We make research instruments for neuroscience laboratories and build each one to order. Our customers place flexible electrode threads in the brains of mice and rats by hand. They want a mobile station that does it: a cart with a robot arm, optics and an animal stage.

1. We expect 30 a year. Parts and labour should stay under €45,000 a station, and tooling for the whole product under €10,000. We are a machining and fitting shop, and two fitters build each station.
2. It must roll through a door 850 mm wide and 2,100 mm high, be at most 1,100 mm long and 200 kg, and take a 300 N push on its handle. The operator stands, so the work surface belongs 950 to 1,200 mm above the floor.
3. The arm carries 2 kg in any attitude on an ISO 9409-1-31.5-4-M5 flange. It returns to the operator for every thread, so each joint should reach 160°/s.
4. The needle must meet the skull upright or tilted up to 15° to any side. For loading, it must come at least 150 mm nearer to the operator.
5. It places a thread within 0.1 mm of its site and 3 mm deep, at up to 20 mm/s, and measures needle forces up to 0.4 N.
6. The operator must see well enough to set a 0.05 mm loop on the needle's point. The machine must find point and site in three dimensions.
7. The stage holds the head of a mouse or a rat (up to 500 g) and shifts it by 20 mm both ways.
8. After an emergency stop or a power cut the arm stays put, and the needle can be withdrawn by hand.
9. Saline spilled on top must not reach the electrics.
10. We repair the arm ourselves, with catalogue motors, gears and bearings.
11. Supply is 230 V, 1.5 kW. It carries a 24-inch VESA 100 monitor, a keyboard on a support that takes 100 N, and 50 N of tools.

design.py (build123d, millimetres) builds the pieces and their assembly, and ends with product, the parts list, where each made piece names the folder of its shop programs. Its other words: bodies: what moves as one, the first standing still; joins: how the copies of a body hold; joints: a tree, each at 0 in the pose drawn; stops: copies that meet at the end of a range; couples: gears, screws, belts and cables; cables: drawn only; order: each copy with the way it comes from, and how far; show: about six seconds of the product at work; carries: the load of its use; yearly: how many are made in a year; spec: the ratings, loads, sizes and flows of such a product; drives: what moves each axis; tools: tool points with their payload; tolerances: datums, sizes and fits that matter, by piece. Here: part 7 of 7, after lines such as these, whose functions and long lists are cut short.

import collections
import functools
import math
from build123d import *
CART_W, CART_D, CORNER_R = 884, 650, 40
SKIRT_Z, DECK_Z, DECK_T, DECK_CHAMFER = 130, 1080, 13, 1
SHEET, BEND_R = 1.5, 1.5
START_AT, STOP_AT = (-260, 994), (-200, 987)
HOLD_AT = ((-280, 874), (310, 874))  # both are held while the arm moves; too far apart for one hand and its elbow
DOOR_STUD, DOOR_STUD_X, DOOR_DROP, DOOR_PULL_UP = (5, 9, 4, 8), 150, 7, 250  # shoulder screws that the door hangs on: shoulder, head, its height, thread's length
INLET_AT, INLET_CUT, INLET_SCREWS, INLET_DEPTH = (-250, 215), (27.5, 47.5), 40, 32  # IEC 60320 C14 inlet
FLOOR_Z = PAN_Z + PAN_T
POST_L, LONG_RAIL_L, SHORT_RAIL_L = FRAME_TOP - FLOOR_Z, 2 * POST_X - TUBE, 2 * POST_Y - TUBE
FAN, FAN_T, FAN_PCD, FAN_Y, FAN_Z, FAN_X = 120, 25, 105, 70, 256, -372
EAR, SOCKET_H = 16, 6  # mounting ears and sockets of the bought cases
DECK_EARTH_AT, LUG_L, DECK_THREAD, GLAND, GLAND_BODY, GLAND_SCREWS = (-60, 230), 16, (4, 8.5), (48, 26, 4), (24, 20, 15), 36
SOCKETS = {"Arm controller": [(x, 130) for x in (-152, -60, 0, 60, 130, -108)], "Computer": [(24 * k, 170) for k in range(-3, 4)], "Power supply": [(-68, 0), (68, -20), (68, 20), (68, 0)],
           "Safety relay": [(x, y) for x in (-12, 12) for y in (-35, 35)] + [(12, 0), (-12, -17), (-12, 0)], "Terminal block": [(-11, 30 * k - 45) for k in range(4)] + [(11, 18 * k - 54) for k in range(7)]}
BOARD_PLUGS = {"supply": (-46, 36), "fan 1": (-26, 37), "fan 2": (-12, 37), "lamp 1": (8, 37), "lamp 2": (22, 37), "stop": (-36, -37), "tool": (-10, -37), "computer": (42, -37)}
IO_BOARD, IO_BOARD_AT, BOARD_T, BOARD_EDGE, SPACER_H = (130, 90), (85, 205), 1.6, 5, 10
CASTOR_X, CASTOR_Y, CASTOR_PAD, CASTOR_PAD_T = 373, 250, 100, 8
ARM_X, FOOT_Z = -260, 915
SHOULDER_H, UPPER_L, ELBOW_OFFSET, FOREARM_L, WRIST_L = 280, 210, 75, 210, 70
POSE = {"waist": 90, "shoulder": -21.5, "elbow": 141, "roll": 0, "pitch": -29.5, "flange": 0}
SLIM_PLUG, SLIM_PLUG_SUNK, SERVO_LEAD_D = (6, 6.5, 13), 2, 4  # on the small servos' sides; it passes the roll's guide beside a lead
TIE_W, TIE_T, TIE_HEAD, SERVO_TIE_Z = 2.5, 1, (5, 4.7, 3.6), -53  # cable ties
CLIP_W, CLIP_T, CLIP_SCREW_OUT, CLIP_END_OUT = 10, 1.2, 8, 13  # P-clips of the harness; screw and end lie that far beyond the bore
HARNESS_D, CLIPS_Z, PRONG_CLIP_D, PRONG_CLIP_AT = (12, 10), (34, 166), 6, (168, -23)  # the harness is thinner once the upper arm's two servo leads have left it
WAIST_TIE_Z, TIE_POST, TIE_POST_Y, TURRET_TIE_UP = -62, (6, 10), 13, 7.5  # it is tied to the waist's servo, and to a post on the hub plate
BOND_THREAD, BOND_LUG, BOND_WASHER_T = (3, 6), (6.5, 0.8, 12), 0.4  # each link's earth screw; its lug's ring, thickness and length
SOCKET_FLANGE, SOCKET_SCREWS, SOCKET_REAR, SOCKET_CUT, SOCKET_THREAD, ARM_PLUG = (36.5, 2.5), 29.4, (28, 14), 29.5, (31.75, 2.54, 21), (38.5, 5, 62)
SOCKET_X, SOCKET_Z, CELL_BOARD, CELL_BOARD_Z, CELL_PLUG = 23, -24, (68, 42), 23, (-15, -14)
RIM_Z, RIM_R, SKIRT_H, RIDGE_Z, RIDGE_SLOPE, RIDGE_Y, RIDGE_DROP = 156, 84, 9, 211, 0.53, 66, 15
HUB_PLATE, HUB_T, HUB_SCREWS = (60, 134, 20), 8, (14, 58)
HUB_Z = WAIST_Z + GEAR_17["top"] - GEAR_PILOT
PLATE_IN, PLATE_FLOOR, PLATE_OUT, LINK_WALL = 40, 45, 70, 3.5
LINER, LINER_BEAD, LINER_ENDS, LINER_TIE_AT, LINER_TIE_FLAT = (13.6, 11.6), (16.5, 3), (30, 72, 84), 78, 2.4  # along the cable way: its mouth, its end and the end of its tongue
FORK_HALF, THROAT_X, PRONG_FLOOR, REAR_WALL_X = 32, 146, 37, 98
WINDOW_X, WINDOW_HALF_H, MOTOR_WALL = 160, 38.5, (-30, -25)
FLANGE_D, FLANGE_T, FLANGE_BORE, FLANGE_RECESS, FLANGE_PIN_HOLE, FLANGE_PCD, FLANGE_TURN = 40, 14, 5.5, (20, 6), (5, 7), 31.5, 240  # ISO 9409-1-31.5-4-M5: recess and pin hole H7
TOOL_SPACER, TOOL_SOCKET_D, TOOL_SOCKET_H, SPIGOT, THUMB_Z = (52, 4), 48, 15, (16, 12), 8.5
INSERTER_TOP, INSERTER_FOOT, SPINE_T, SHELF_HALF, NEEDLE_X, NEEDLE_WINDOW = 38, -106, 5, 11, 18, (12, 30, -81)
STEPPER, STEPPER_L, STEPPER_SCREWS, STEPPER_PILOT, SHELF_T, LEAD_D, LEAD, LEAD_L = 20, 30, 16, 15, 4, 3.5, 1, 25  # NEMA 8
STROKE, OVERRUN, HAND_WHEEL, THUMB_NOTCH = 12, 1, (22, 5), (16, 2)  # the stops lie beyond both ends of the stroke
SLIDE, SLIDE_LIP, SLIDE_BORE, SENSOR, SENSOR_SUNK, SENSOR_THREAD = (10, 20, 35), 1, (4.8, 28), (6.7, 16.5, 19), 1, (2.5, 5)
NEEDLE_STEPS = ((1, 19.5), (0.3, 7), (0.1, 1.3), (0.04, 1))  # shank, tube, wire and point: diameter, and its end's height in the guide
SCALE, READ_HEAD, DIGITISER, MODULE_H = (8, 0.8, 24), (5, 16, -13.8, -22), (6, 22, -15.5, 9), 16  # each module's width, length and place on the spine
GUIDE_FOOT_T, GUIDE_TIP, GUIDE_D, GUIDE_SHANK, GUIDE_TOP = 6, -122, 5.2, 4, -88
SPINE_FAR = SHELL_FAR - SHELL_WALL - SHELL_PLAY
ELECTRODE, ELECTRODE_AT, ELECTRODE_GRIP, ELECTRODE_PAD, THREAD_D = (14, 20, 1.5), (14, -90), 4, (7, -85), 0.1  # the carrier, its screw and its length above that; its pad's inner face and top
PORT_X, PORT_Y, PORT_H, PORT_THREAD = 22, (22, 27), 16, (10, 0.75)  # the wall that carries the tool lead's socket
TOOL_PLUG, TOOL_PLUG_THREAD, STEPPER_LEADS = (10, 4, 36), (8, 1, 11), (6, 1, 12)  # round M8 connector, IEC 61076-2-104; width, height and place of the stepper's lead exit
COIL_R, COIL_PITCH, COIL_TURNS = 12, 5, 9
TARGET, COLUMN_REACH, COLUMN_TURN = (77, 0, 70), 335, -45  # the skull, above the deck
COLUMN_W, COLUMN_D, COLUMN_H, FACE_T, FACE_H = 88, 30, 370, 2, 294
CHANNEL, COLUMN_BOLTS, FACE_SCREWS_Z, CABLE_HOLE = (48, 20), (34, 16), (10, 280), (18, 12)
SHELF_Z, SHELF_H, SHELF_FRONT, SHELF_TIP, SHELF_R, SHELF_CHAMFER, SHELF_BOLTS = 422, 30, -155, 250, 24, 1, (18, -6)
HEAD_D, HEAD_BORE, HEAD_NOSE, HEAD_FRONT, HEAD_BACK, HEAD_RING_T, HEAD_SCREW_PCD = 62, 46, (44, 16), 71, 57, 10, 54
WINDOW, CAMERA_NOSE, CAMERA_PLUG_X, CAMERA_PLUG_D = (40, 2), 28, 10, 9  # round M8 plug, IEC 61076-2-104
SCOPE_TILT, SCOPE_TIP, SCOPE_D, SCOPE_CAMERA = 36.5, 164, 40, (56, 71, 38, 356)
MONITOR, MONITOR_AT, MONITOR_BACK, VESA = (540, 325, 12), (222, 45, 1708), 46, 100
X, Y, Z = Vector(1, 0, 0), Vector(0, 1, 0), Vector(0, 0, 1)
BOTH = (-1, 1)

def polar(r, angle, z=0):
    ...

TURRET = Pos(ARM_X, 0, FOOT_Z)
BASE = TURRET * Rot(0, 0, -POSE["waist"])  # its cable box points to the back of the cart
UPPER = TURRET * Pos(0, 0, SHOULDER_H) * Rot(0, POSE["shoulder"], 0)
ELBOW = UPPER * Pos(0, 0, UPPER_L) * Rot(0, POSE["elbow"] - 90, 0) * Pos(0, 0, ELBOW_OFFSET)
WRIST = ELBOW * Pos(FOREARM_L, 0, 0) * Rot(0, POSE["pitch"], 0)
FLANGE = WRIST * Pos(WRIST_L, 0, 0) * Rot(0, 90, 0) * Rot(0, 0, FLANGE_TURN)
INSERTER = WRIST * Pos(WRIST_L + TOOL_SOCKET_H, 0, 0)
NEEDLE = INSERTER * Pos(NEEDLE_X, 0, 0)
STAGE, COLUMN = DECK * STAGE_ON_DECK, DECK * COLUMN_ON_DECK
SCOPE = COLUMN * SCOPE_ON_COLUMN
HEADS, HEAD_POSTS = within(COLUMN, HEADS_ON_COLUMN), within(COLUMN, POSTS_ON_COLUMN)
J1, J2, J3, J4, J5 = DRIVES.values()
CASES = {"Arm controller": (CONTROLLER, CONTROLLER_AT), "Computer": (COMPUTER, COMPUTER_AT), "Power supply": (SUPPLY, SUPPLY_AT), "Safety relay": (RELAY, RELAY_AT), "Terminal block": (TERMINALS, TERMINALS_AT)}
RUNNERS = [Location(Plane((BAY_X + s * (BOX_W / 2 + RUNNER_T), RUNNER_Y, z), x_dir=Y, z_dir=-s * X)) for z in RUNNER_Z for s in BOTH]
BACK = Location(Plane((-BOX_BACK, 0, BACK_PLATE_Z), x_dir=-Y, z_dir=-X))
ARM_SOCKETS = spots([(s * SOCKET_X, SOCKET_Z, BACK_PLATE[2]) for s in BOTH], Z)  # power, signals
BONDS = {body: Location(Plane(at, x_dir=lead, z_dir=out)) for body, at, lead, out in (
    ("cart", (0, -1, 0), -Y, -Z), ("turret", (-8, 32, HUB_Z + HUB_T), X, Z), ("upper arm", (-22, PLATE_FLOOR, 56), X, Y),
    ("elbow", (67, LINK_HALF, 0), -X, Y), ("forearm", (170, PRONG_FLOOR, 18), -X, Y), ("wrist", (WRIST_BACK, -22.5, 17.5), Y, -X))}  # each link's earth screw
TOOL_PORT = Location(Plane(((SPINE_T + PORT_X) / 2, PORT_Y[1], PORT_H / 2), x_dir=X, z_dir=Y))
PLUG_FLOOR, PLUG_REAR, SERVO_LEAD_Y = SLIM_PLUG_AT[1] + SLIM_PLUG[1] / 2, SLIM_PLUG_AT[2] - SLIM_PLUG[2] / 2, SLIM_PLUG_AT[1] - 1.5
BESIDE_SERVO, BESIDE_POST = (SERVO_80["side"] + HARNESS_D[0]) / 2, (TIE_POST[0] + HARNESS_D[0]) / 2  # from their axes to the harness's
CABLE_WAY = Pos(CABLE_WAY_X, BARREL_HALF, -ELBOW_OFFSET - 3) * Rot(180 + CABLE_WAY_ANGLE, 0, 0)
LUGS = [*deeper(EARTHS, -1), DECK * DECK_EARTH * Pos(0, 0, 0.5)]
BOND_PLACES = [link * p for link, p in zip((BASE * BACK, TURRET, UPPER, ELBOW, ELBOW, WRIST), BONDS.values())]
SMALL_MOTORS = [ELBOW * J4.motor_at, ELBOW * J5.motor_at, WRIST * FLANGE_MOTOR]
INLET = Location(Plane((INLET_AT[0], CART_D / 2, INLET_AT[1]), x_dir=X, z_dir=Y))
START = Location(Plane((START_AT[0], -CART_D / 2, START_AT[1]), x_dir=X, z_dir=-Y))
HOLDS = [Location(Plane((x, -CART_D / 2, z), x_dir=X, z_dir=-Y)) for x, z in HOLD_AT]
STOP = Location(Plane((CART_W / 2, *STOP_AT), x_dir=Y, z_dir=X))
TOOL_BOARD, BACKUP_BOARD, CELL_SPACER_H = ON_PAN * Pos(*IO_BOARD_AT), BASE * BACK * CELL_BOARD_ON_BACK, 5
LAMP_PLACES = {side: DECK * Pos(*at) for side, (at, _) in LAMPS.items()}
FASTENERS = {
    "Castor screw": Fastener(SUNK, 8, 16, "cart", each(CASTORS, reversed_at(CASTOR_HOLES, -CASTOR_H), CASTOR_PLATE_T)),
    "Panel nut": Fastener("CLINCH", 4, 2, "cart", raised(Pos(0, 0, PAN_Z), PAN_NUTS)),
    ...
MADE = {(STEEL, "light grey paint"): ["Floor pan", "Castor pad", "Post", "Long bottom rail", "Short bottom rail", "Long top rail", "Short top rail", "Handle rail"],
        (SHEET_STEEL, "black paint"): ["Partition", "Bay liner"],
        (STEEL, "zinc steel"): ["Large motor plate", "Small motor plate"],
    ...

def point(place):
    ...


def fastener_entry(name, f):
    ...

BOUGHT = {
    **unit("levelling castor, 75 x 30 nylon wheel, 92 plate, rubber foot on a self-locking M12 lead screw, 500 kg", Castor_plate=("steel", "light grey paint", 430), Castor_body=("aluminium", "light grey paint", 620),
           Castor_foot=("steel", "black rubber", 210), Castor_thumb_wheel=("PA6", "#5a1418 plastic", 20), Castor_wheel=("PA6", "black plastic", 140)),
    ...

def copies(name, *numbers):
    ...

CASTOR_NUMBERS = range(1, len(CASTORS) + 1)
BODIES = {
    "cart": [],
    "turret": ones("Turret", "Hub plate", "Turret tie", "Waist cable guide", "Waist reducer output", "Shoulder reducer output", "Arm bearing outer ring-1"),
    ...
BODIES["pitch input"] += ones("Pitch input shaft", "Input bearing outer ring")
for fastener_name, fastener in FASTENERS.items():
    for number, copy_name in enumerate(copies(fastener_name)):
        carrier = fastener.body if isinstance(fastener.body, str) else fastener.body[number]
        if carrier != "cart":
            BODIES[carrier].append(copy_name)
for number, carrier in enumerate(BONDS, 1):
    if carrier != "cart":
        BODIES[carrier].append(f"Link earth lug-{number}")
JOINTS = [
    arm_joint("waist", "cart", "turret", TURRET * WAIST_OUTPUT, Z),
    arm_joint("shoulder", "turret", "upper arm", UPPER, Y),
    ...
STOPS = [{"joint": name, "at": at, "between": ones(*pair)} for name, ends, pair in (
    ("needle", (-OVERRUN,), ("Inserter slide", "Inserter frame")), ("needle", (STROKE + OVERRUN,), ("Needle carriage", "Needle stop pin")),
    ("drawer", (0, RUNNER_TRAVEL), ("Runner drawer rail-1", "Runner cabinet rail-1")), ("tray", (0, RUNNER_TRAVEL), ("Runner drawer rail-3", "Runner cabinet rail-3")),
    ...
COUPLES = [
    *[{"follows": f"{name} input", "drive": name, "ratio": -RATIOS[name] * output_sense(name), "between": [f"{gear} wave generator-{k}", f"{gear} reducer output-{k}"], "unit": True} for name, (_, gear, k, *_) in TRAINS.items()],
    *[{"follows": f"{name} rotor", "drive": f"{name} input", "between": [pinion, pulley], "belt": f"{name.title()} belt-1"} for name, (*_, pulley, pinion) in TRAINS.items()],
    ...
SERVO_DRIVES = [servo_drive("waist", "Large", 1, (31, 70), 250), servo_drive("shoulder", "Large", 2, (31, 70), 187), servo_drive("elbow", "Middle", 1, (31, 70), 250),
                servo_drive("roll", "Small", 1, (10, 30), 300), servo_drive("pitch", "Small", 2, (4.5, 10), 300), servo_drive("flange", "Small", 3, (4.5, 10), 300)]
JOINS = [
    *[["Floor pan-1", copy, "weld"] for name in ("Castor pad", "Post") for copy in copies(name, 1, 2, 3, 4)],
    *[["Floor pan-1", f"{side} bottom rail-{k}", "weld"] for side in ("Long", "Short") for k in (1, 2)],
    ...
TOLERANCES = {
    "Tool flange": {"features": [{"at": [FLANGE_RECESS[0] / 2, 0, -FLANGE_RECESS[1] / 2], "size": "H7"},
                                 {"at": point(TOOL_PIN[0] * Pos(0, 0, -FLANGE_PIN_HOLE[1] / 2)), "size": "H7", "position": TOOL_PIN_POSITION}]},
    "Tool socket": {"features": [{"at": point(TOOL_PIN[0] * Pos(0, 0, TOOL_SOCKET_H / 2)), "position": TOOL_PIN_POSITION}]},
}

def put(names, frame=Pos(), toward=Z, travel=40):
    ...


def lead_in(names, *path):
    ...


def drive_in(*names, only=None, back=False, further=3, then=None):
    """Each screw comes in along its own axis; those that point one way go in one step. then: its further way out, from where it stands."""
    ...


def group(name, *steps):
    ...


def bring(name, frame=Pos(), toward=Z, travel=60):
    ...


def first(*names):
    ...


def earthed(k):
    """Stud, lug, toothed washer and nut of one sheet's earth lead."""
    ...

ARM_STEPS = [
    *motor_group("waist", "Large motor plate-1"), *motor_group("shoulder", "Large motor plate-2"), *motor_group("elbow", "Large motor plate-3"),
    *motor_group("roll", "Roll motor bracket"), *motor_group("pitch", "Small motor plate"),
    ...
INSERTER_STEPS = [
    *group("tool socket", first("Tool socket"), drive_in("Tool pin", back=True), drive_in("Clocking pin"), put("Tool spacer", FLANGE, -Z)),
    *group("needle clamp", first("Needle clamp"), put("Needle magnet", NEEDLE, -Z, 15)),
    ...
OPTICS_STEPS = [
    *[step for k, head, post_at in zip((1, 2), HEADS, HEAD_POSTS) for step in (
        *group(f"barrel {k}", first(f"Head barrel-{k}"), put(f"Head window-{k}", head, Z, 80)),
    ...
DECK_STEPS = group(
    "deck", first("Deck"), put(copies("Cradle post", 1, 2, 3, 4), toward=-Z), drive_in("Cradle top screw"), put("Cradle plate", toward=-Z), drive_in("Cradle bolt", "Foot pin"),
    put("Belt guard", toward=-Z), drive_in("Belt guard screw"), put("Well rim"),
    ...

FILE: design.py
CART_STEPS = [
    *first("Floor pan"), *drive_in("Panel nut"), *drive_in("Case stud", back=True), *put(copies("Castor pad", 1, 2, 3, 4), toward=-Z), *put(copies("Post", 1, 2, 3, 4)), *put("Handle rail", toward=-X),
    *[step for rail in ("Long bottom", "Short bottom", "Long top", "Short top") for step in put(copies(f"{rail} rail", 1, 2), travel=POST_L if "bottom" in rail else 50)],
    *put(copies("Partition", 1, 2), toward=-Y, travel=CART_D), *put("Bay liner", toward=-Y, travel=420), *earthed(1),
    *[step for k in CASTOR_NUMBERS for step in put([f"Castor {part}-{k}" for part in ("plate", "body", "foot", "thumb wheel", "wheel")], toward=-Z)], *drive_in("Castor screw", then=lambda p: [(0, math.copysign(50, p.Y * (abs(p.Y) - CASTOR_Y)), 0), (0, 0, -120)]),
    *group("fans", first("Fan bracket"), drive_in("Fan nut"), put(copies("Fan", 1, 2), toward=X), drive_in("Fan screw")), *lead_in("@fans", (0, 0, 60), (-200, 0, 0)),
    *lead_in(list(CASES), (0, 0, 60), (0, CART_D, 0)), *drive_in("Case nut", then=lambda p: [(0, 0, 360), (0, CART_D, 0)]), *drive_in("Supply screw", "Tool board spacer"), *lead_in("Tool board", (0, 0, 60), (0, 200, 0)), *drive_in("Tool board screw"),
    *[step for k in range(1, len(RUNNERS) + 1) for step in put([f"Runner cabinet rail-{k}", f"Runner drawer rail-{k}"], toward=-Y, travel=420)], *drive_in("Runner screw"),
    *group("drawer", first("Drawer"), put("Drawer front", toward=-Y), put("Drawer pull", toward=-Y), drive_in("Pull screw")), *bring("drawer", toward=-Y, travel=420), *drive_in("Drawer screw", then=lambda p: [(0, 0, 110), (0, CART_D, 0)]),
    *group("tray", first("Keyboard tray"), put("Tray front", toward=-Y)), *bring("tray", toward=-Y, travel=420), *drive_in("Tray screw", then=lambda p: [(0, 0, -50), (0, CART_D, 0)]), *lead_in(["Keyboard", "Mouse"], (0, 0, 20), (0, -200, 0)),
    *group("left side", first("Left panel"), earthed(2)), *put(copies("Handle spacer", 1, 2), toward=-X), *bring("left side", toward=-X, travel=120), *put("Push handle", toward=-X), *drive_in("Handle washer", "Handle screw", further=100, then=lambda p: [(0, 0, -400), (0, CART_D, 0)]),
    *group("right side", first("Right panel"), earthed(3), put("Stop guard", STOP), put(["Stop button body", "Stop button head"], STOP, Z, 100), put("Button nut-2", STOP, -Z, 90)), *bring("right side", toward=X, travel=120),
    *group("front", first("Front panel"), earthed(4), put(["Start button body", "Start button cap", "Start button flap"], START, Z, 60), put("Button nut-1", START, -Z, 60),
           put([f"Hold button {part}-{k}" for part in ("body", "cap") for k in (1, 2)], START, Z, 60), put(["Button nut-3", "Button nut-4"], START, -Z, 60)), *bring("front", toward=-Y, travel=100),
    *group("rear", first("Rear panel"), drive_in("Door nut", "Inlet nut", "Door stud", "Door stud nut"), earthed(5), put("Mains inlet", INLET), drive_in("Inlet screw")), *bring("rear", toward=Y, travel=100), *drive_in("Panel screw"),
]

# Frame, panels, door and tray are coated once they are welded, and the leads go in with the pieces that they pass; neither has a step of its own
ORDER = [
    *CART_STEPS, *DECK_STEPS, *bring("deck", travel=220), *drive_in("Deck bolt", then=lambda p: [(0, 0, -460), (-p.X, 0, 0), (0, CART_D, 0)]),
    *ARM_STEPS, *bring("arm", travel=400), *drive_in("Foot washer", "Foot bolt", then=lambda p: [(0, 0, 160), (math.copysign(15, p.X - ARM_X), 0, 0), (0, math.copysign(300, p.Y), 0)]),
    *lead_in(["Arm plug", "Signal plug"], (0, SOCKET_THREAD[2] + 1, 0), (40, 0, -60), (0, CART_D, 0)), {"put": ["Well seal-1"], "in_place": "threaded"},
    *lead_in("Well cover-1", (90, 0, 0), (0, 300, 0)), *put("Well cover-2", toward=-X, travel=130), *drive_in("Well cover screw", further=10, then=lambda p: [(0, CART_D, 0)] * (abs(p.X - ARM_X) > RIM_R)),
    *INSERTER_STEPS, *bring("tool socket", FLANGE), *drive_in("Tool bolt"), *bring("inserter", FLANGE, Z, 20), *drive_in("Tool thumb screw"), *put("Tool lead plug", INSERTER, Y, 10),
    *put("Column face", COLUMN, -Y), *drive_in("Column face screw"), *OPTICS_STEPS, *bring("microscope", COLUMN, -Y), *drive_in("Scope bracket screw"),
    *bring("shelf", travel=200), *drive_in("Shelf bolt"), *put(["Monitor", "Monitor screen"], toward=-Y), *drive_in("Monitor screw"),
    *group("door", first("Service door"), earthed(6), put("Drawer pull-2", toward=Y), drive_in("Door pull screw")), *lead_in("@door", (0, 0, DOOR_DROP), (0, 60, 0)), *drive_in("Door screw"),
]


def via(body, frame, *points):
    return [(body, (frame * Pos(p)).position) for p in points]


def in_cart(*points):
    return via("cart", Pos(), *points)


def headings(route):
    """The way that a smooth line takes through each point."""
    legs = [b - a for (_, a), (_, b) in zip(route, route[1:])]
    return [legs[0].normalized(), *[(a + b).normalized() for a, b in zip(legs, legs[1:])], legs[-1].normalized()]


def strand(route, r, angle):
    """One lead of a bundle, r from its middle."""
    ways = headings(route)
    side, found = Plane((0, 0, 0), z_dir=ways[0]).from_local_coords(polar(1, angle)), []
    for (body, p), last, t in zip(route, ways[:1] + ways, ways):
        side -= (last + t) * (side.dot(t) / (1 + last.dot(t)))  # it turns with the bundle, without twist
        found.append((body, p + side * r))
    return found


def cable(d, *parts, finish="black rubber"):
    route = [p for part in parts for p in part]
    return {"d": d, "finish": finish, "through": [[body, [round(v, 2) for v in p], [round(v, 3) for v in t]] for (body, p), t in zip(route, headings(route))]}


def socket(name, k):
    size, at = CASES[name]
    return Vector(at[0] + SOCKETS[name][k][0], at[1] + SOCKETS[name][k][1], FLOOR_Z + size[2] + SOCKET_H)


def board_plug(name):
    return (TOOL_BOARD * Pos(*BOARD_PLUGS[name], SPACER_H + BOARD_T)).position


def laid(*corners, r=50):
    """A lead in the cabinet: straight runs with round corners."""
    corners = [Vector(c) for c in corners]
    points = [corners[0]]
    for a, b, c in zip(corners, corners[1:], corners[2:]):
        reach = min(r, (b - a).length * (0.9 if a == corners[0] else 0.5), (c - b).length * (0.9 if c == corners[-1] else 0.5))
        into, onward = (b - a).normalized(), (c - b).normalized()
        points += [p for p in (b - into * reach, b + (onward - into) * (0.293 * reach), b + onward * reach) if (p - points[-1]).length > reach / 2]
    return in_cart(*points, corners[-1])


def above(p, z):
    return (p.X, p.Y, z)


def hoop(a, b, z):
    return laid(a, above(a, z), above(b, z), b)


def drop(start, *corners, to):
    """From a fitting, round its corners and straight down to a socket."""
    return laid(start, *corners, above(to, corners[-1][2]), to)


def wound(x, z, *stations):
    """Points of a loop round an axis along y: each is a radius, an angle from below, and y."""
    return [(x - r * math.sin(math.radians(angle)), y, z - r * math.cos(math.radians(angle))) for r, angle, y in stations]


# It is anchored in every link, by a clip or a tie; between two anchors lies one joint, with a loop or a coil that takes its turn.
# A slack bight ahead of the first anchor lets the connector plate come off for a change of its cell.
(IN_CLIP, IN_LOOP_CLIP), IN_PRONG_CLIP = [PLATE_FLOOR + CLIP_T + d / 2 for d in HARNESS_D], PRONG_FLOOR + CLIP_T + PRONG_CLIP_D / 2
IN_WAIST_TIE = [(0, J1.centres - BESIDE_SERVO, J1.motor_at.position.Z + WAIST_TIE_Z + 4 * s) for s in BOTH]
TO_TURRET = [*via("cart", TURRET, (SOCKET_X, 126, 44), (SOCKET_X + 1, 114, 44), (29, 88, 45), (36, 58, 44), (43, 24, 38), (42, -6, 25), (28, -21, 16), (10, -16, 13), (1, 0, 14), (0, 14, 23), *IN_WAIST_TIE,
                  (0, 15, 62), (0, 4, 86), (0, 0, 104), (0, 0, 112), (0, 0, 135)),
             *via("turret", TURRET, (0, 0, 160), (0, 1.5, 178), (0, TIE_POST_Y - BESIDE_POST, HUB_Z + HUB_T + TURRET_TIE_UP))]
RISER = [*TO_TURRET, *via("turret", TURRET, (0, 4.5, 197), (0, 6, 210), (0, 11, 235), (0, 14, 260), (0, 20, 274)),
         *via("upper arm", UPPER, (0, 37, 3), (0, 47, 10), (0, IN_CLIP, 20), (0, IN_CLIP, CLIPS_Z[0] - 5), (0, IN_CLIP, CLIPS_Z[0] + 5), (0, 57, 54))]
ELBOW_LOOP = wound(0, UPPER_L, (28, 50, 54), (28, 90, 56), (28, 135, 58), (28, 180, 60), (27, 225, 62), (25, 270, 63), (22, 315, 63), (18, 360, 60), (14, 405, 54), (11, 450, 45.5))
TO_ELBOW = [*via("upper arm", UPPER, (0, 68, 78), (0, 69, 108), (0, 64, 131), (0, 54, 149), *[(0, IN_LOOP_CLIP, CLIPS_Z[1] + up) for up in (-5, 0, 4)], (-6, 52, 182), *ELBOW_LOOP),
            *via("elbow", ELBOW * CABLE_WAY, (0, 0, -6), (0, 0, -18), (0, 0, -LINER_ENDS[0]), (0, 0, -50), (0, 0.3, -68), (0, 0.7, -LINER_TIE_AT), (0, 0.5, -LINER_ENDS[2]))]
ROLL_COIL = [(11 * k / 8 - 58, 17 * math.sin(k * math.pi / 4) - 8, 17 * math.cos(k * math.pi / 4) + 2) for k in range(17)]
THROUGH_ROLL = [*via("elbow", ELBOW, (-12, -22, -6), (-19, -30, 0), (-31, -35, 3), (-44, -34, 7), (-54, -24, 14.5), *ROLL_COIL, (-29, 4, 16.5), (-15, 9, 11), (2, 5.5, 4.5), (17, 1, 0.5), (30, 0, 0), (45, 0, 0)),
                *via("forearm", ELBOW, (80, 0, 0), (96, 0, 0))]
BUNDLE = {"shoulder": (210,), "elbow": (330,), "roll": (90, 80), "pitch": (270, 280, 270), "flange": (30, 0, 30), "tool": (150, 148, 130), "earth": (210, 205, 195)}  # each lead's angle in those three lengths


def harness(lead, radii=(3.8, 3.1, 2.4)):
    """A lead's way along each length of the harness, as far as it goes; the bundle closes up as leads leave it."""
    route = RISER + TO_ELBOW + THROUGH_ROLL
    ends = (0, len(RISER), len(RISER + TO_ELBOW), len(route))
    return [strand(route, r, angle)[start:end] for angle, r, start, end in zip(BUNDLE[lead], radii, ends, ends[1:])]


def plug_end(k, body, *ahead):
    """A small servo's lead runs along its side, under the tie and into its plug."""
    return via(body, SMALL_MOTORS[k - 1], *[(0, SERVO_LEAD_Y, PLUG_REAR + SLIM_PLUG[2] + length) for length in (*ahead, 0)])


def under_tie(k, body, side):
    """An earth lead passes under a small servo's tie, beside the servo's own lead."""
    return via(body, SMALL_MOTORS[k - 1], *[(3.3 * side, SERVO_LEAD_Y + 1, SERVO_TIE_Z + ahead) for ahead in (7, 0)])


def lug_end(body, *points):
    """An earth lead leaves a link's lug; the points are given from the lug."""
    return via(body, BOND_PLACES[list(BONDS).index(body)], (BOND_LUG[2], 0, 2), *points)


def in_prong_clip(up):
    return via("forearm", ELBOW, *[(PRONG_CLIP_AT[0] + s * CLIP_W / 2, IN_PRONG_CLIP, PRONG_CLIP_AT[1] + up) for s in BOTH])


def pitch_loop(inward=0):
    """Round the wrist's trunnion, over the heads of its screws."""
    stations = ((26, 27, 46.5), (24, -10, 47.5), (25, -50, 47.5), (26, -90, 47.5), (25, -130, 47.5), (23.5, -170, 47.5), (22, -210, 47.5), (19, -250, 47.5), (14, -290, 48.5))
    return via("forearm", ELBOW, *wound(FOREARM_L, 0, *[(r - inward, angle, y) for r, angle, y in stations]))


TO_WRIST = [*via("forearm", ELBOW, (105, 2, -7.5), (111, 16, -20.5), (124, 35, -26), (146, 41, -25)), *in_prong_clip(-1), *via("forearm", ELBOW, (186, 43.5, -24)), *pitch_loop(),
            *via("wrist", WRIST, (-5.5, 45.5, -7), (4, 37.5, -7.5), (6.5, 27.5, -3.5), (1, 19.5, -0.5))]


def earth_chain():
    """The arm's earth lead goes from the power socket to the connector plate's lug, and from there across each joint, lug to lug, through the harness's anchors."""
    riser, climb, roll = harness("earth", (0, 3.1, 2.6))
    to_side = via("elbow", ELBOW, (18, 30, -20), (32, 44, -19), (46, 46.5, -8))
    return [(lug_end("cart", (19, 1, 5)), via("cart", TURRET, (1, 123, 42), (5, 114, 40), (15, 115, 39), (SOCKET_X - 4, 126, 39))),
            (lug_end("cart", (18, -1, 6)), via("cart", TURRET, (0, 122, 47), (9, 106, 47)), riser[2:len(TO_TURRET)], via("turret", TURRET, (1.5, 5.5, 195), (6, 11, 198)), lug_end("turret", (18, -4, 6), (18, -13, 13))[::-1]),
            (lug_end("turret", (19, -4, 4), (20, -15, 9), (14, -23, 18)), riser[len(TO_TURRET) + 1:-1], lug_end("upper arm", (18, 2, 4), (22, 8, 6.5))[::-1]),
            (lug_end("upper arm", (18, -1, 4), (22, -5, 11)), climb, via("elbow", ELBOW, (-5.5, -25.5, -9.5), (4, -23, -7.5), (9.5, -7.5, -14), (11, 12, -19)), to_side, lug_end("elbow")),
            (lug_end("elbow"), strand(to_side, 2.2, 0)[::-1], via("elbow", ELBOW, (3, 26, -13), (-12, 29, -4)), under_tie(1, "elbow", -1), via("elbow", ELBOW, (-39, 27, -2), (-48, 18, -2)), roll[8:],
             via("forearm", ELBOW, (106, 4, 7), (116, 4, 21), (128, 8.5, 19.5)), under_tie(2, "forearm", -1), via("forearm", ELBOW, (134, 31, 16), (144, 38, 17.5)), lug_end("forearm")),
            (lug_end("forearm"), via("forearm", ELBOW, (150, 43, 10.5), (146, 40.5, 2), (148, 41, -13), (155, 41, -20)), in_prong_clip(2), via("forearm", ELBOW, (187, 44.5, -20.5)), pitch_loop(3.2),
             via("wrist", WRIST, (-2, 43.5, -3), (2, 34, -2), (1, 25, 2), (-6, 17, 3.5)), under_tie(3, "wrist", 1), via("wrist", WRIST, (-32.5, 17.5, 8), (-35.5, 13, 17), (-31, 1, 18)), lug_end("wrist"))]


# The inserter's leads: each is two pairs, for the stepper's two coils or for the 5 V supply and the signal.
TOOL_PAIRS = (via("flange", INSERTER, (14.5, PORT_Y[0], 10), (15, 18.5, 10.3), (17.5, 14.5, 11.7), (NEEDLE_X, STEPPER / 2 + STEPPER_LEADS[1], STEPPER_LEADS[2])),  # from the socket to the stepper
              via("flange", INSERTER, (12.5, PORT_Y[0], 6), (13, 17.5, 6), (16.5, 13, 6), (21.5, 11.8, 6), (26.5, 11.7, 6), (29.5, 10.2, 6.3), (30.3, 6, 7), (30.3, -7, 8.5), (27, -14, 9), (SPINE_T + MODULE_H, *DIGITISER[2:])),  # to the digitiser
              via("flange", INSERTER, (12, DIGITISER[2], DIGITISER[3] - DIGITISER[1] / 2), (12, READ_HEAD[2], READ_HEAD[3] + READ_HEAD[1] / 2)),  # on to the read head
              via("flange", INSERTER, (NEEDLE_X, DIGITISER[2], DIGITISER[3] - DIGITISER[1] / 2), (21, -15, -8), (27, -10, -11), (30, -2, -8), (29, 7, -13), (24, 11.7, -24), (19, 11.8, -34))
              + via("needle", INSERTER, (NEEDLE_X, 11.7, -44), (NEEDLE_X, SENSOR[1] / 2, -49)))  # to the sensor, with a loop for the stroke
# The tool's lead: its coil lies beside the forearm and pays out as the pitch and the flange turn.
COIL = [(134 + COIL_PITCH * k / 8, 72 + COIL_R * math.sin(k * math.pi / 4), COIL_R * math.cos(k * math.pi / 4)) for k in range(2, 8 * COIL_TURNS + 4)]
TOOL_LEAD = [*via("forearm", ELBOW, (109, -4, 51), (111, 12, 51), (117, 42, 50), (127, 63, 36), (135, 81, 23), *COIL, (186, 67, -18), (199, 60, -15)), *via("wrist", WRIST, (17, 69, -6)),
             *via("flange", INSERTER * TOOL_PORT, (-30, 0, 68), (-9, 0, 60), (-0.5, 0, TOOL_PLUG[2] + 8), (0, 0, TOOL_PLUG[2]))]
# The electrode thread: it hangs slack from its carrier, and a drop of silk protein, which dissolves in the brain, keeps its loop on the needle's point.
THREAD = [*via("flange", INSERTER, (ELECTRODE_AT[0], SPINE_FAR + ELECTRODE[2] / 2, ELECTRODE_AT[1] + ELECTRODE_GRIP - ELECTRODE[1]), (14, 15, -117), (14.5, 13.5, -123), (16.5, 7.5, -125.5)),
          *via("needle", NEEDLE, (0, 1.3, GUIDE_TIP - 1), (0, THREAD_D / 2, GUIDE_TIP + NEEDLE_STEPS[2][1]))]
COLUMN_RISE = via("cart", COLUMN, (0, CABLE_HOLE[1], -400), (0, CABLE_HOLE[1], -100), (0, CABLE_HOLE[1], 0), (0, CABLE_HOLE[1], 200), (0, CABLE_HOLE[1], COLUMN_H - 40), (0, CABLE_HOLE[1] + 1, COLUMN_H - 10))


def up_column(start, z, angle, r=5):
    rise = strand(COLUMN_RISE, r, angle)
    return laid(start, above(start, z), above(rise[0][1], z), rise[0][1]) + rise[1:]

def monitor_lead(side):
    """Out of the neck's back, flat over the shelf and up behind the pole."""
    top = SHELF_Z + SHELF_H + 3
    return (via("cart", COLUMN * Pos(3 * side, 0, 0), (0, 18, COLUMN_H + 24), (-1, 21, top - 26), (-5, 16, top - 6), (-13, -2, top + 1), (-28, -34, top), (-29, -62, top), (-22, -84, top), (-16, -97, top + 5), (-13, -104, top + 20), (-13, -104, top + 36))
            + via("cart", Pos(MONITOR_AT) * Pos(38 + 4 * side, 0, 0), (-23, 123, -112), (-7, 106, -92), (0, 70, -86), (0, MONITOR_BACK - 8, -86)))


def camera_lead(k, side):
    """From the neck's front, behind the head's post, to the camera's plug."""
    return (via("cart", COLUMN, (2.6 * side, 7.5, COLUMN_H + 3.5), (3.6 * side, -4.5, COLUMN_H + 12.5), (11 * side, -19.5, COLUMN_H + 10.5), (32 * side, -31, COLUMN_H + 17), (110 * side, -60, COLUMN_H + 32), (190 * side, -96, COLUMN_H + 42))
            + via("cart", HEADS[k], (14 * side, 20, 111), (12 * side, 4.5, 104), (9 * side, 0, 86.5), (CAMERA_PLUG_X * side, 0, HEAD_BACK + 18)))


def earth_lead(lug, terminal):
    start, corner = [(lug * Pos(x, 0, 2.5)).position for x in (LUG_L, LUG_L + 40)]
    level = min(max(corner.Z, 205), 700)  # over the cases' ears, and under the cradle
    return drop(start, tuple(corner), *[above(corner, level)] * (level != corner.Z), to=terminal)


# The cabinet's leads are tied to the frame, and the door's has slack to set the door down; each is given by its shortest way
# The harness runs in a braided sleeve, with in-line plugs below the waist and behind the roll, so that each joint comes off alone
# A servo's lead has thin-walled ETFE cores: three phases and earth of 0.14 mm2 (600 V, 0.8 across), and brake and screened encoder cores of 0.05 mm2 (0.55 across); 3.8 over its sleeve
CABLES = [
    cable(8, drop((INLET_AT[0], CART_D / 2 - INLET_DEPTH, INLET_AT[1]), (INLET_AT[0], 250, INLET_AT[1]), (INLET_AT[0], 250, 310), to=socket("Terminal block", 3))),
    cable(7, hoop(socket("Terminal block", 0), socket("Arm controller", 4), 320)),
    cable(7, hoop(socket("Terminal block", 1), socket("Computer", 0), 530)),
    cable(6, hoop(socket("Terminal block", 2), socket("Power supply", 0), 345)),
    cable(4, hoop(socket("Power supply", 2), board_plug("supply"), 365)),
    cable(4, hoop(socket("Power supply", 1), socket("Safety relay", 0), 295)),
    cable(5, hoop(socket("Safety relay", 2), socket("Arm controller", 2), 305)),
    cable(5, drop((STOP * Pos(0, 0, -45)).position, (365, *STOP_AT), (365, STOP_AT[0], 610), to=socket("Safety relay", 3))),
    cable(4, drop((START * Pos(0, 0, -45)).position, (START_AT[0], -245, START_AT[1]), (START_AT[0], -245, 590), to=socket("Safety relay", 1))),
    cable(4, drop((HOLDS[0] * Pos(0, 0, -45)).position, (HOLD_AT[0][0], -245, HOLD_AT[0][1]), (HOLD_AT[0][0], -245, 630), to=socket("Safety relay", 5))),
    cable(4, drop((HOLDS[1] * Pos(0, 0, -45)).position, (HOLD_AT[1][0], -245, HOLD_AT[1][1]), (360, -245, HOLD_AT[1][1]), (360, -245, 630), to=socket("Safety relay", 6))),  # out by the partition's window
    cable(5, hoop(socket("Computer", 1), socket("Arm controller", 3), 550)),
    cable(4, hoop(socket("Computer", 2), board_plug("computer"), 515)),
    cable(5, hoop(board_plug("tool"), socket("Arm controller", 1), 385)),
    *[cable(d, drop(end, (end.X, 255, end.Z), (end.X, 255, z), to=socket("Arm controller", k))) for d, z, k, at in zip((12, 10), (480, 455), (5, 0), ARM_SOCKETS) for end in [(BASE * BACK * at * Pos(0, 0, ARM_PLUG[2])).position]],
    *[cable(3, drop((FAN_X + SHEET + FAN_T / 2, s * FAN_Y, FAN_Z + FAN / 2), (FAN_X + SHEET + FAN_T / 2, s * FAN_Y, 410 + 6 * s), to=board_plug(f"fan {k}"))) for k, s in zip((1, 2), BOTH)],
    *[cable(3, drop((p * Pos(0, 0, -DECK_T - 8)).position, above(p.position, 570), to=board_plug(f"lamp {k}"))) for k, p in zip((1, 2), LAMP_PLACES.values())],
    cable(5, up_column(socket("Power supply", 3), 530, 54), monitor_lead(1)),
    cable(5, up_column(socket("Computer", 3), 560, 126), monitor_lead(-1)),
    cable(4, up_column(socket("Computer", 4), 580, 200), camera_lead(0, -1)),
    cable(4, up_column(socket("Computer", 5), 595, 270), via("cart", COLUMN, (0, 7, COLUMN_H + 8), (0, -8, COLUMN_H + 14)), via("cart", SCOPE, (0, 45.5, SCOPE_CAMERA[3] + 24))),
    cable(4, up_column(socket("Computer", 6), 545, 340), camera_lead(1, 1)),
    cable(2, via("cart", TURRET, (-SOCKET_X, 126, 52), (-SOCKET_X, 116, 53), (-18, 107, 66), (-15, 112, 84)), via("cart", BACKUP_BOARD, (*CELL_PLUG, CELL_SPACER_H + BOARD_T))),  # backup cell
    cable(SERVO_LEAD_D, via("cart", TURRET, (SOCKET_X - 6, 126, 36), (12, 112, 33), (-14, 86, 20), (-24, 60, 9), (-14, 46, 8.5), (-6, 45, 8.5))),  # waist servo
    cable(SERVO_LEAD_D, *harness("shoulder"), via("upper arm", UPPER, (-0.5, 60, 68), (1.5, 55.5, 78), (0, 44, 84))),  # shoulder servo
    cable(SERVO_LEAD_D, *harness("elbow"), via("upper arm", UPPER, (8, 62, 90), (4, 58, 118), (0, 47, 130), (0, 34, 132))),  # elbow servo
    cable(SERVO_LEAD_D, *harness("roll"), via("elbow", ELBOW, (-17, -26, 7.5), (1.5, -32, 14.5), (12, -16.5, 5), (0, 12, -6), (-5, 26.5, -4.5)), plug_end(1, "elbow", 22, 12)),  # roll servo
    cable(SERVO_LEAD_D, *harness("pitch"), via("forearm", ELBOW, (105.5, -3, 7), (115.5, 0, 16.5), (124.5, 8.5, 18.5)), plug_end(2, "forearm", 12)),  # pitch servo
    cable(SERVO_LEAD_D, *harness("flange"), TO_WRIST, plug_end(3, "wrist", 23, 12)),  # flange servo
    # The tool's lead; the servos' encoder cores leave the signal socket beside it, and join their leads in the sleeve
    cable(3, via("cart", TURRET, (-SOCKET_X, 126, 44), (-19, 113, 43), (2, 99, 38), (26, 86, 36), (37, 72, 39)), sum(harness("tool"), [])[3:], via("forearm", ELBOW, (103.5, -5, 3), (108, -14, 16), (109, -19, 28), (109, -19, WINDOW_HALF_H - 1))),
    *[cable(2.2, *route, finish="green plastic") for route in earth_chain()],
    cable(4, TOOL_LEAD),
    cable(THREAD_D, THREAD, finish="#c9962b plastic"),
    *[cable(0.9, strand(route, 0.45, angle)) for route in TOOL_PAIRS for angle in (0, 180)],
    cable(3.5, hoop(board_plug("stop"), socket("Safety relay", 4), 335)),
    *[cable(3.5, earth_lead(lug, socket("Terminal block", 4 + k)), finish="green plastic") for lug, k in zip(LUGS, (0, 2, 3, 1, 4, 6, 5))],
]


def needle_over(place, height):
    """Joint values that hold the needle upright, its guide that far above a place on the deck."""
    ahead, aside = place[0] - ARM_X, place[1]
    out = math.hypot(ahead, aside) - WRIST_L - TOOL_SOCKET_H - NEEDLE_X
    up = DECK_Z + place[2] + height - GUIDE_TIP - FOOT_Z - SHOULDER_H
    span, forearm = math.hypot(out, up), math.hypot(FOREARM_L, ELBOW_OFFSET)
    shoulder = math.degrees(math.atan2(out, up) - math.acos((UPPER_L ** 2 + span ** 2 - forearm ** 2) / (2 * UPPER_L * span)))
    elbow = 180 - math.degrees(math.acos((UPPER_L ** 2 + forearm ** 2 - span ** 2) / (2 * UPPER_L * forearm)) - math.atan2(ELBOW_OFFSET, FOREARM_L))
    angles = {"shoulder": shoulder, "elbow": elbow, "pitch": 90 - shoulder - elbow}
    return {"waist": round(math.degrees(math.atan2(aside, ahead)), 2), "roll": 0, "flange": 0, **{name: round(angle - POSE[name], 2) for name, angle in angles.items()}}


SHOW = [{"move": {**needle_over((TARGET[0], -190, TARGET[2]), 150), "roll": 40, "flange": -85, "needle": 6}, "seconds": 1.3},  # holds the tool out to the operator, who clamps an electrode's carrier on
        {"light": True, "seconds": 0.3}, {"move": {**needle_over(TARGET, 60), "needle": 0}, "seconds": 1.4}, {"move": needle_over(TARGET, 7), "seconds": 0.8},
        {"move": {"needle": 4}, "seconds": 0.6},  # bares the point in the microscope's field, where the loop is set on it and the cameras find it
        {"move": {"needle": STROKE}, "seconds": 0.9}, {"move": {"needle": STROKE}, "seconds": 0.4},  # the shoulder drives the loop in, and the silk dissolves
        {"move": {"needle": 0}, "seconds": 0.7}]  # the thread stays; the arm waits until its carrier has been freed and fixed to the skull


product = {
    "name": "Cart-mounted neurosurgical robot",
    "yearly": 30,
    "pieces": {**{name: {"folder": name.lower().replace(" ", "_"), "material": material, "finish": finish} for (material, finish), names in MADE.items() for name in names},
               **BOUGHT, **{name: fastener_entry(name, f) for name, f in FASTENERS.items()}},
    "bodies": BODIES,
    "joins": JOINS,
    "joints": JOINTS,
    "stops": STOPS,
    "couples": COUPLES,
    "drives": [*SERVO_DRIVES, {"joint": "needle", "by": ["Needle stepper-1", "Needle lead screw-1"], "rated": 10, "peak": 20, "speed": 20}],
    "tolerances": TOLERANCES,
    "tools": [{"on": "Tool flange-1", "at": point(FLANGE), "payload_kg": 2}],
    # Mains 230 V 10 A: inlet with two-pole switch and fuse, to the terminal block, to the controller (4.4 A), computer (1.5 A) and 24 V supply (0.8 A).
    # Earth: from the inlet to the terminal block's bar, and from there a lead of its own to the frame, each panel, the door and the deck. In the arm, from the power plug's two size 16 contacts,
    #   a core to each servo's frame and a 1.5 mm2 lead to a lug on the connector plate, the hub plate, the upper arm, the elbow, the forearm and the wrist. Its size 20 contacts take 18 phases, 6 brakes and their 2 returns.
    # Servo bus 325 V (360 at most) in the controller: six drivers of 3 A peak, each with a 24 V 0.3 A brake output and a 5 V encoder input. Phases, brakes and earth reach the base by the 600 V
    #   power cable, encoders and tool lines by the screened signal cable; from there one hybrid lead goes to each servo. The backup board's 3.6 V cell keeps the encoders' turn counts.
    # 24 V 6.5 A from the supply: monitor (1 A), safety relay (0.2 A) and tool board (fused 2 A). The board drives two lamps (0.13 A each), two fans (0.16 A each) and the needle's stepper
    #   (0.5 A a phase). The needle's absolute encoder and the force sensor's digitiser (5 V 0.1 A) sit in the inserter and answer it by RS-485. Nine ways (four coil ends, 5 V, ground,
    #   the data pair, screen) run by the controller's user lines, the arm's tool lead, the user connector and the coiled lead.
    # The stop button's two contacts open the safety relay. Two of its contacts cut the controller's servo bus, which sets all six brakes; the third cuts the stepper's 24 V, which the board senses.
    #   The needle's depth stays known, and its hand wheel winds it out. The start button resets the relay.
    # The two hold buttons go to the relay's two-hand inputs. Its second output, in the same lead to the controller, lets the arm move only while both are held; let go, the arm stops and stands.
    # USB 5 V 0.9 A from the computer: two stereo cameras, the microscope's camera and the board's serial link. Ethernet to the controller, USB-C video to the monitor.
    "cables": CABLES,
    "order": ORDER,
    "show": SHOW,
    "carries": [{"on": ["Drawer-1"], "newtons": 50}, {"on": ["Keyboard tray-1"], "newtons": 100}, {"on": ["Bed-1"], "newtons": 5}],
    "spec": {"grams": 150000,
             "volts": 230, "watts": 1500, "mates": [["Tool flange-1", f"PCD {FLANGE_PCD}"], ["Monitor pole-1", f"VESA {VESA}"]], "loads": [{"on": "Push handle-1", "newtons": 300, "way": [1, 0, 0]}]},
}
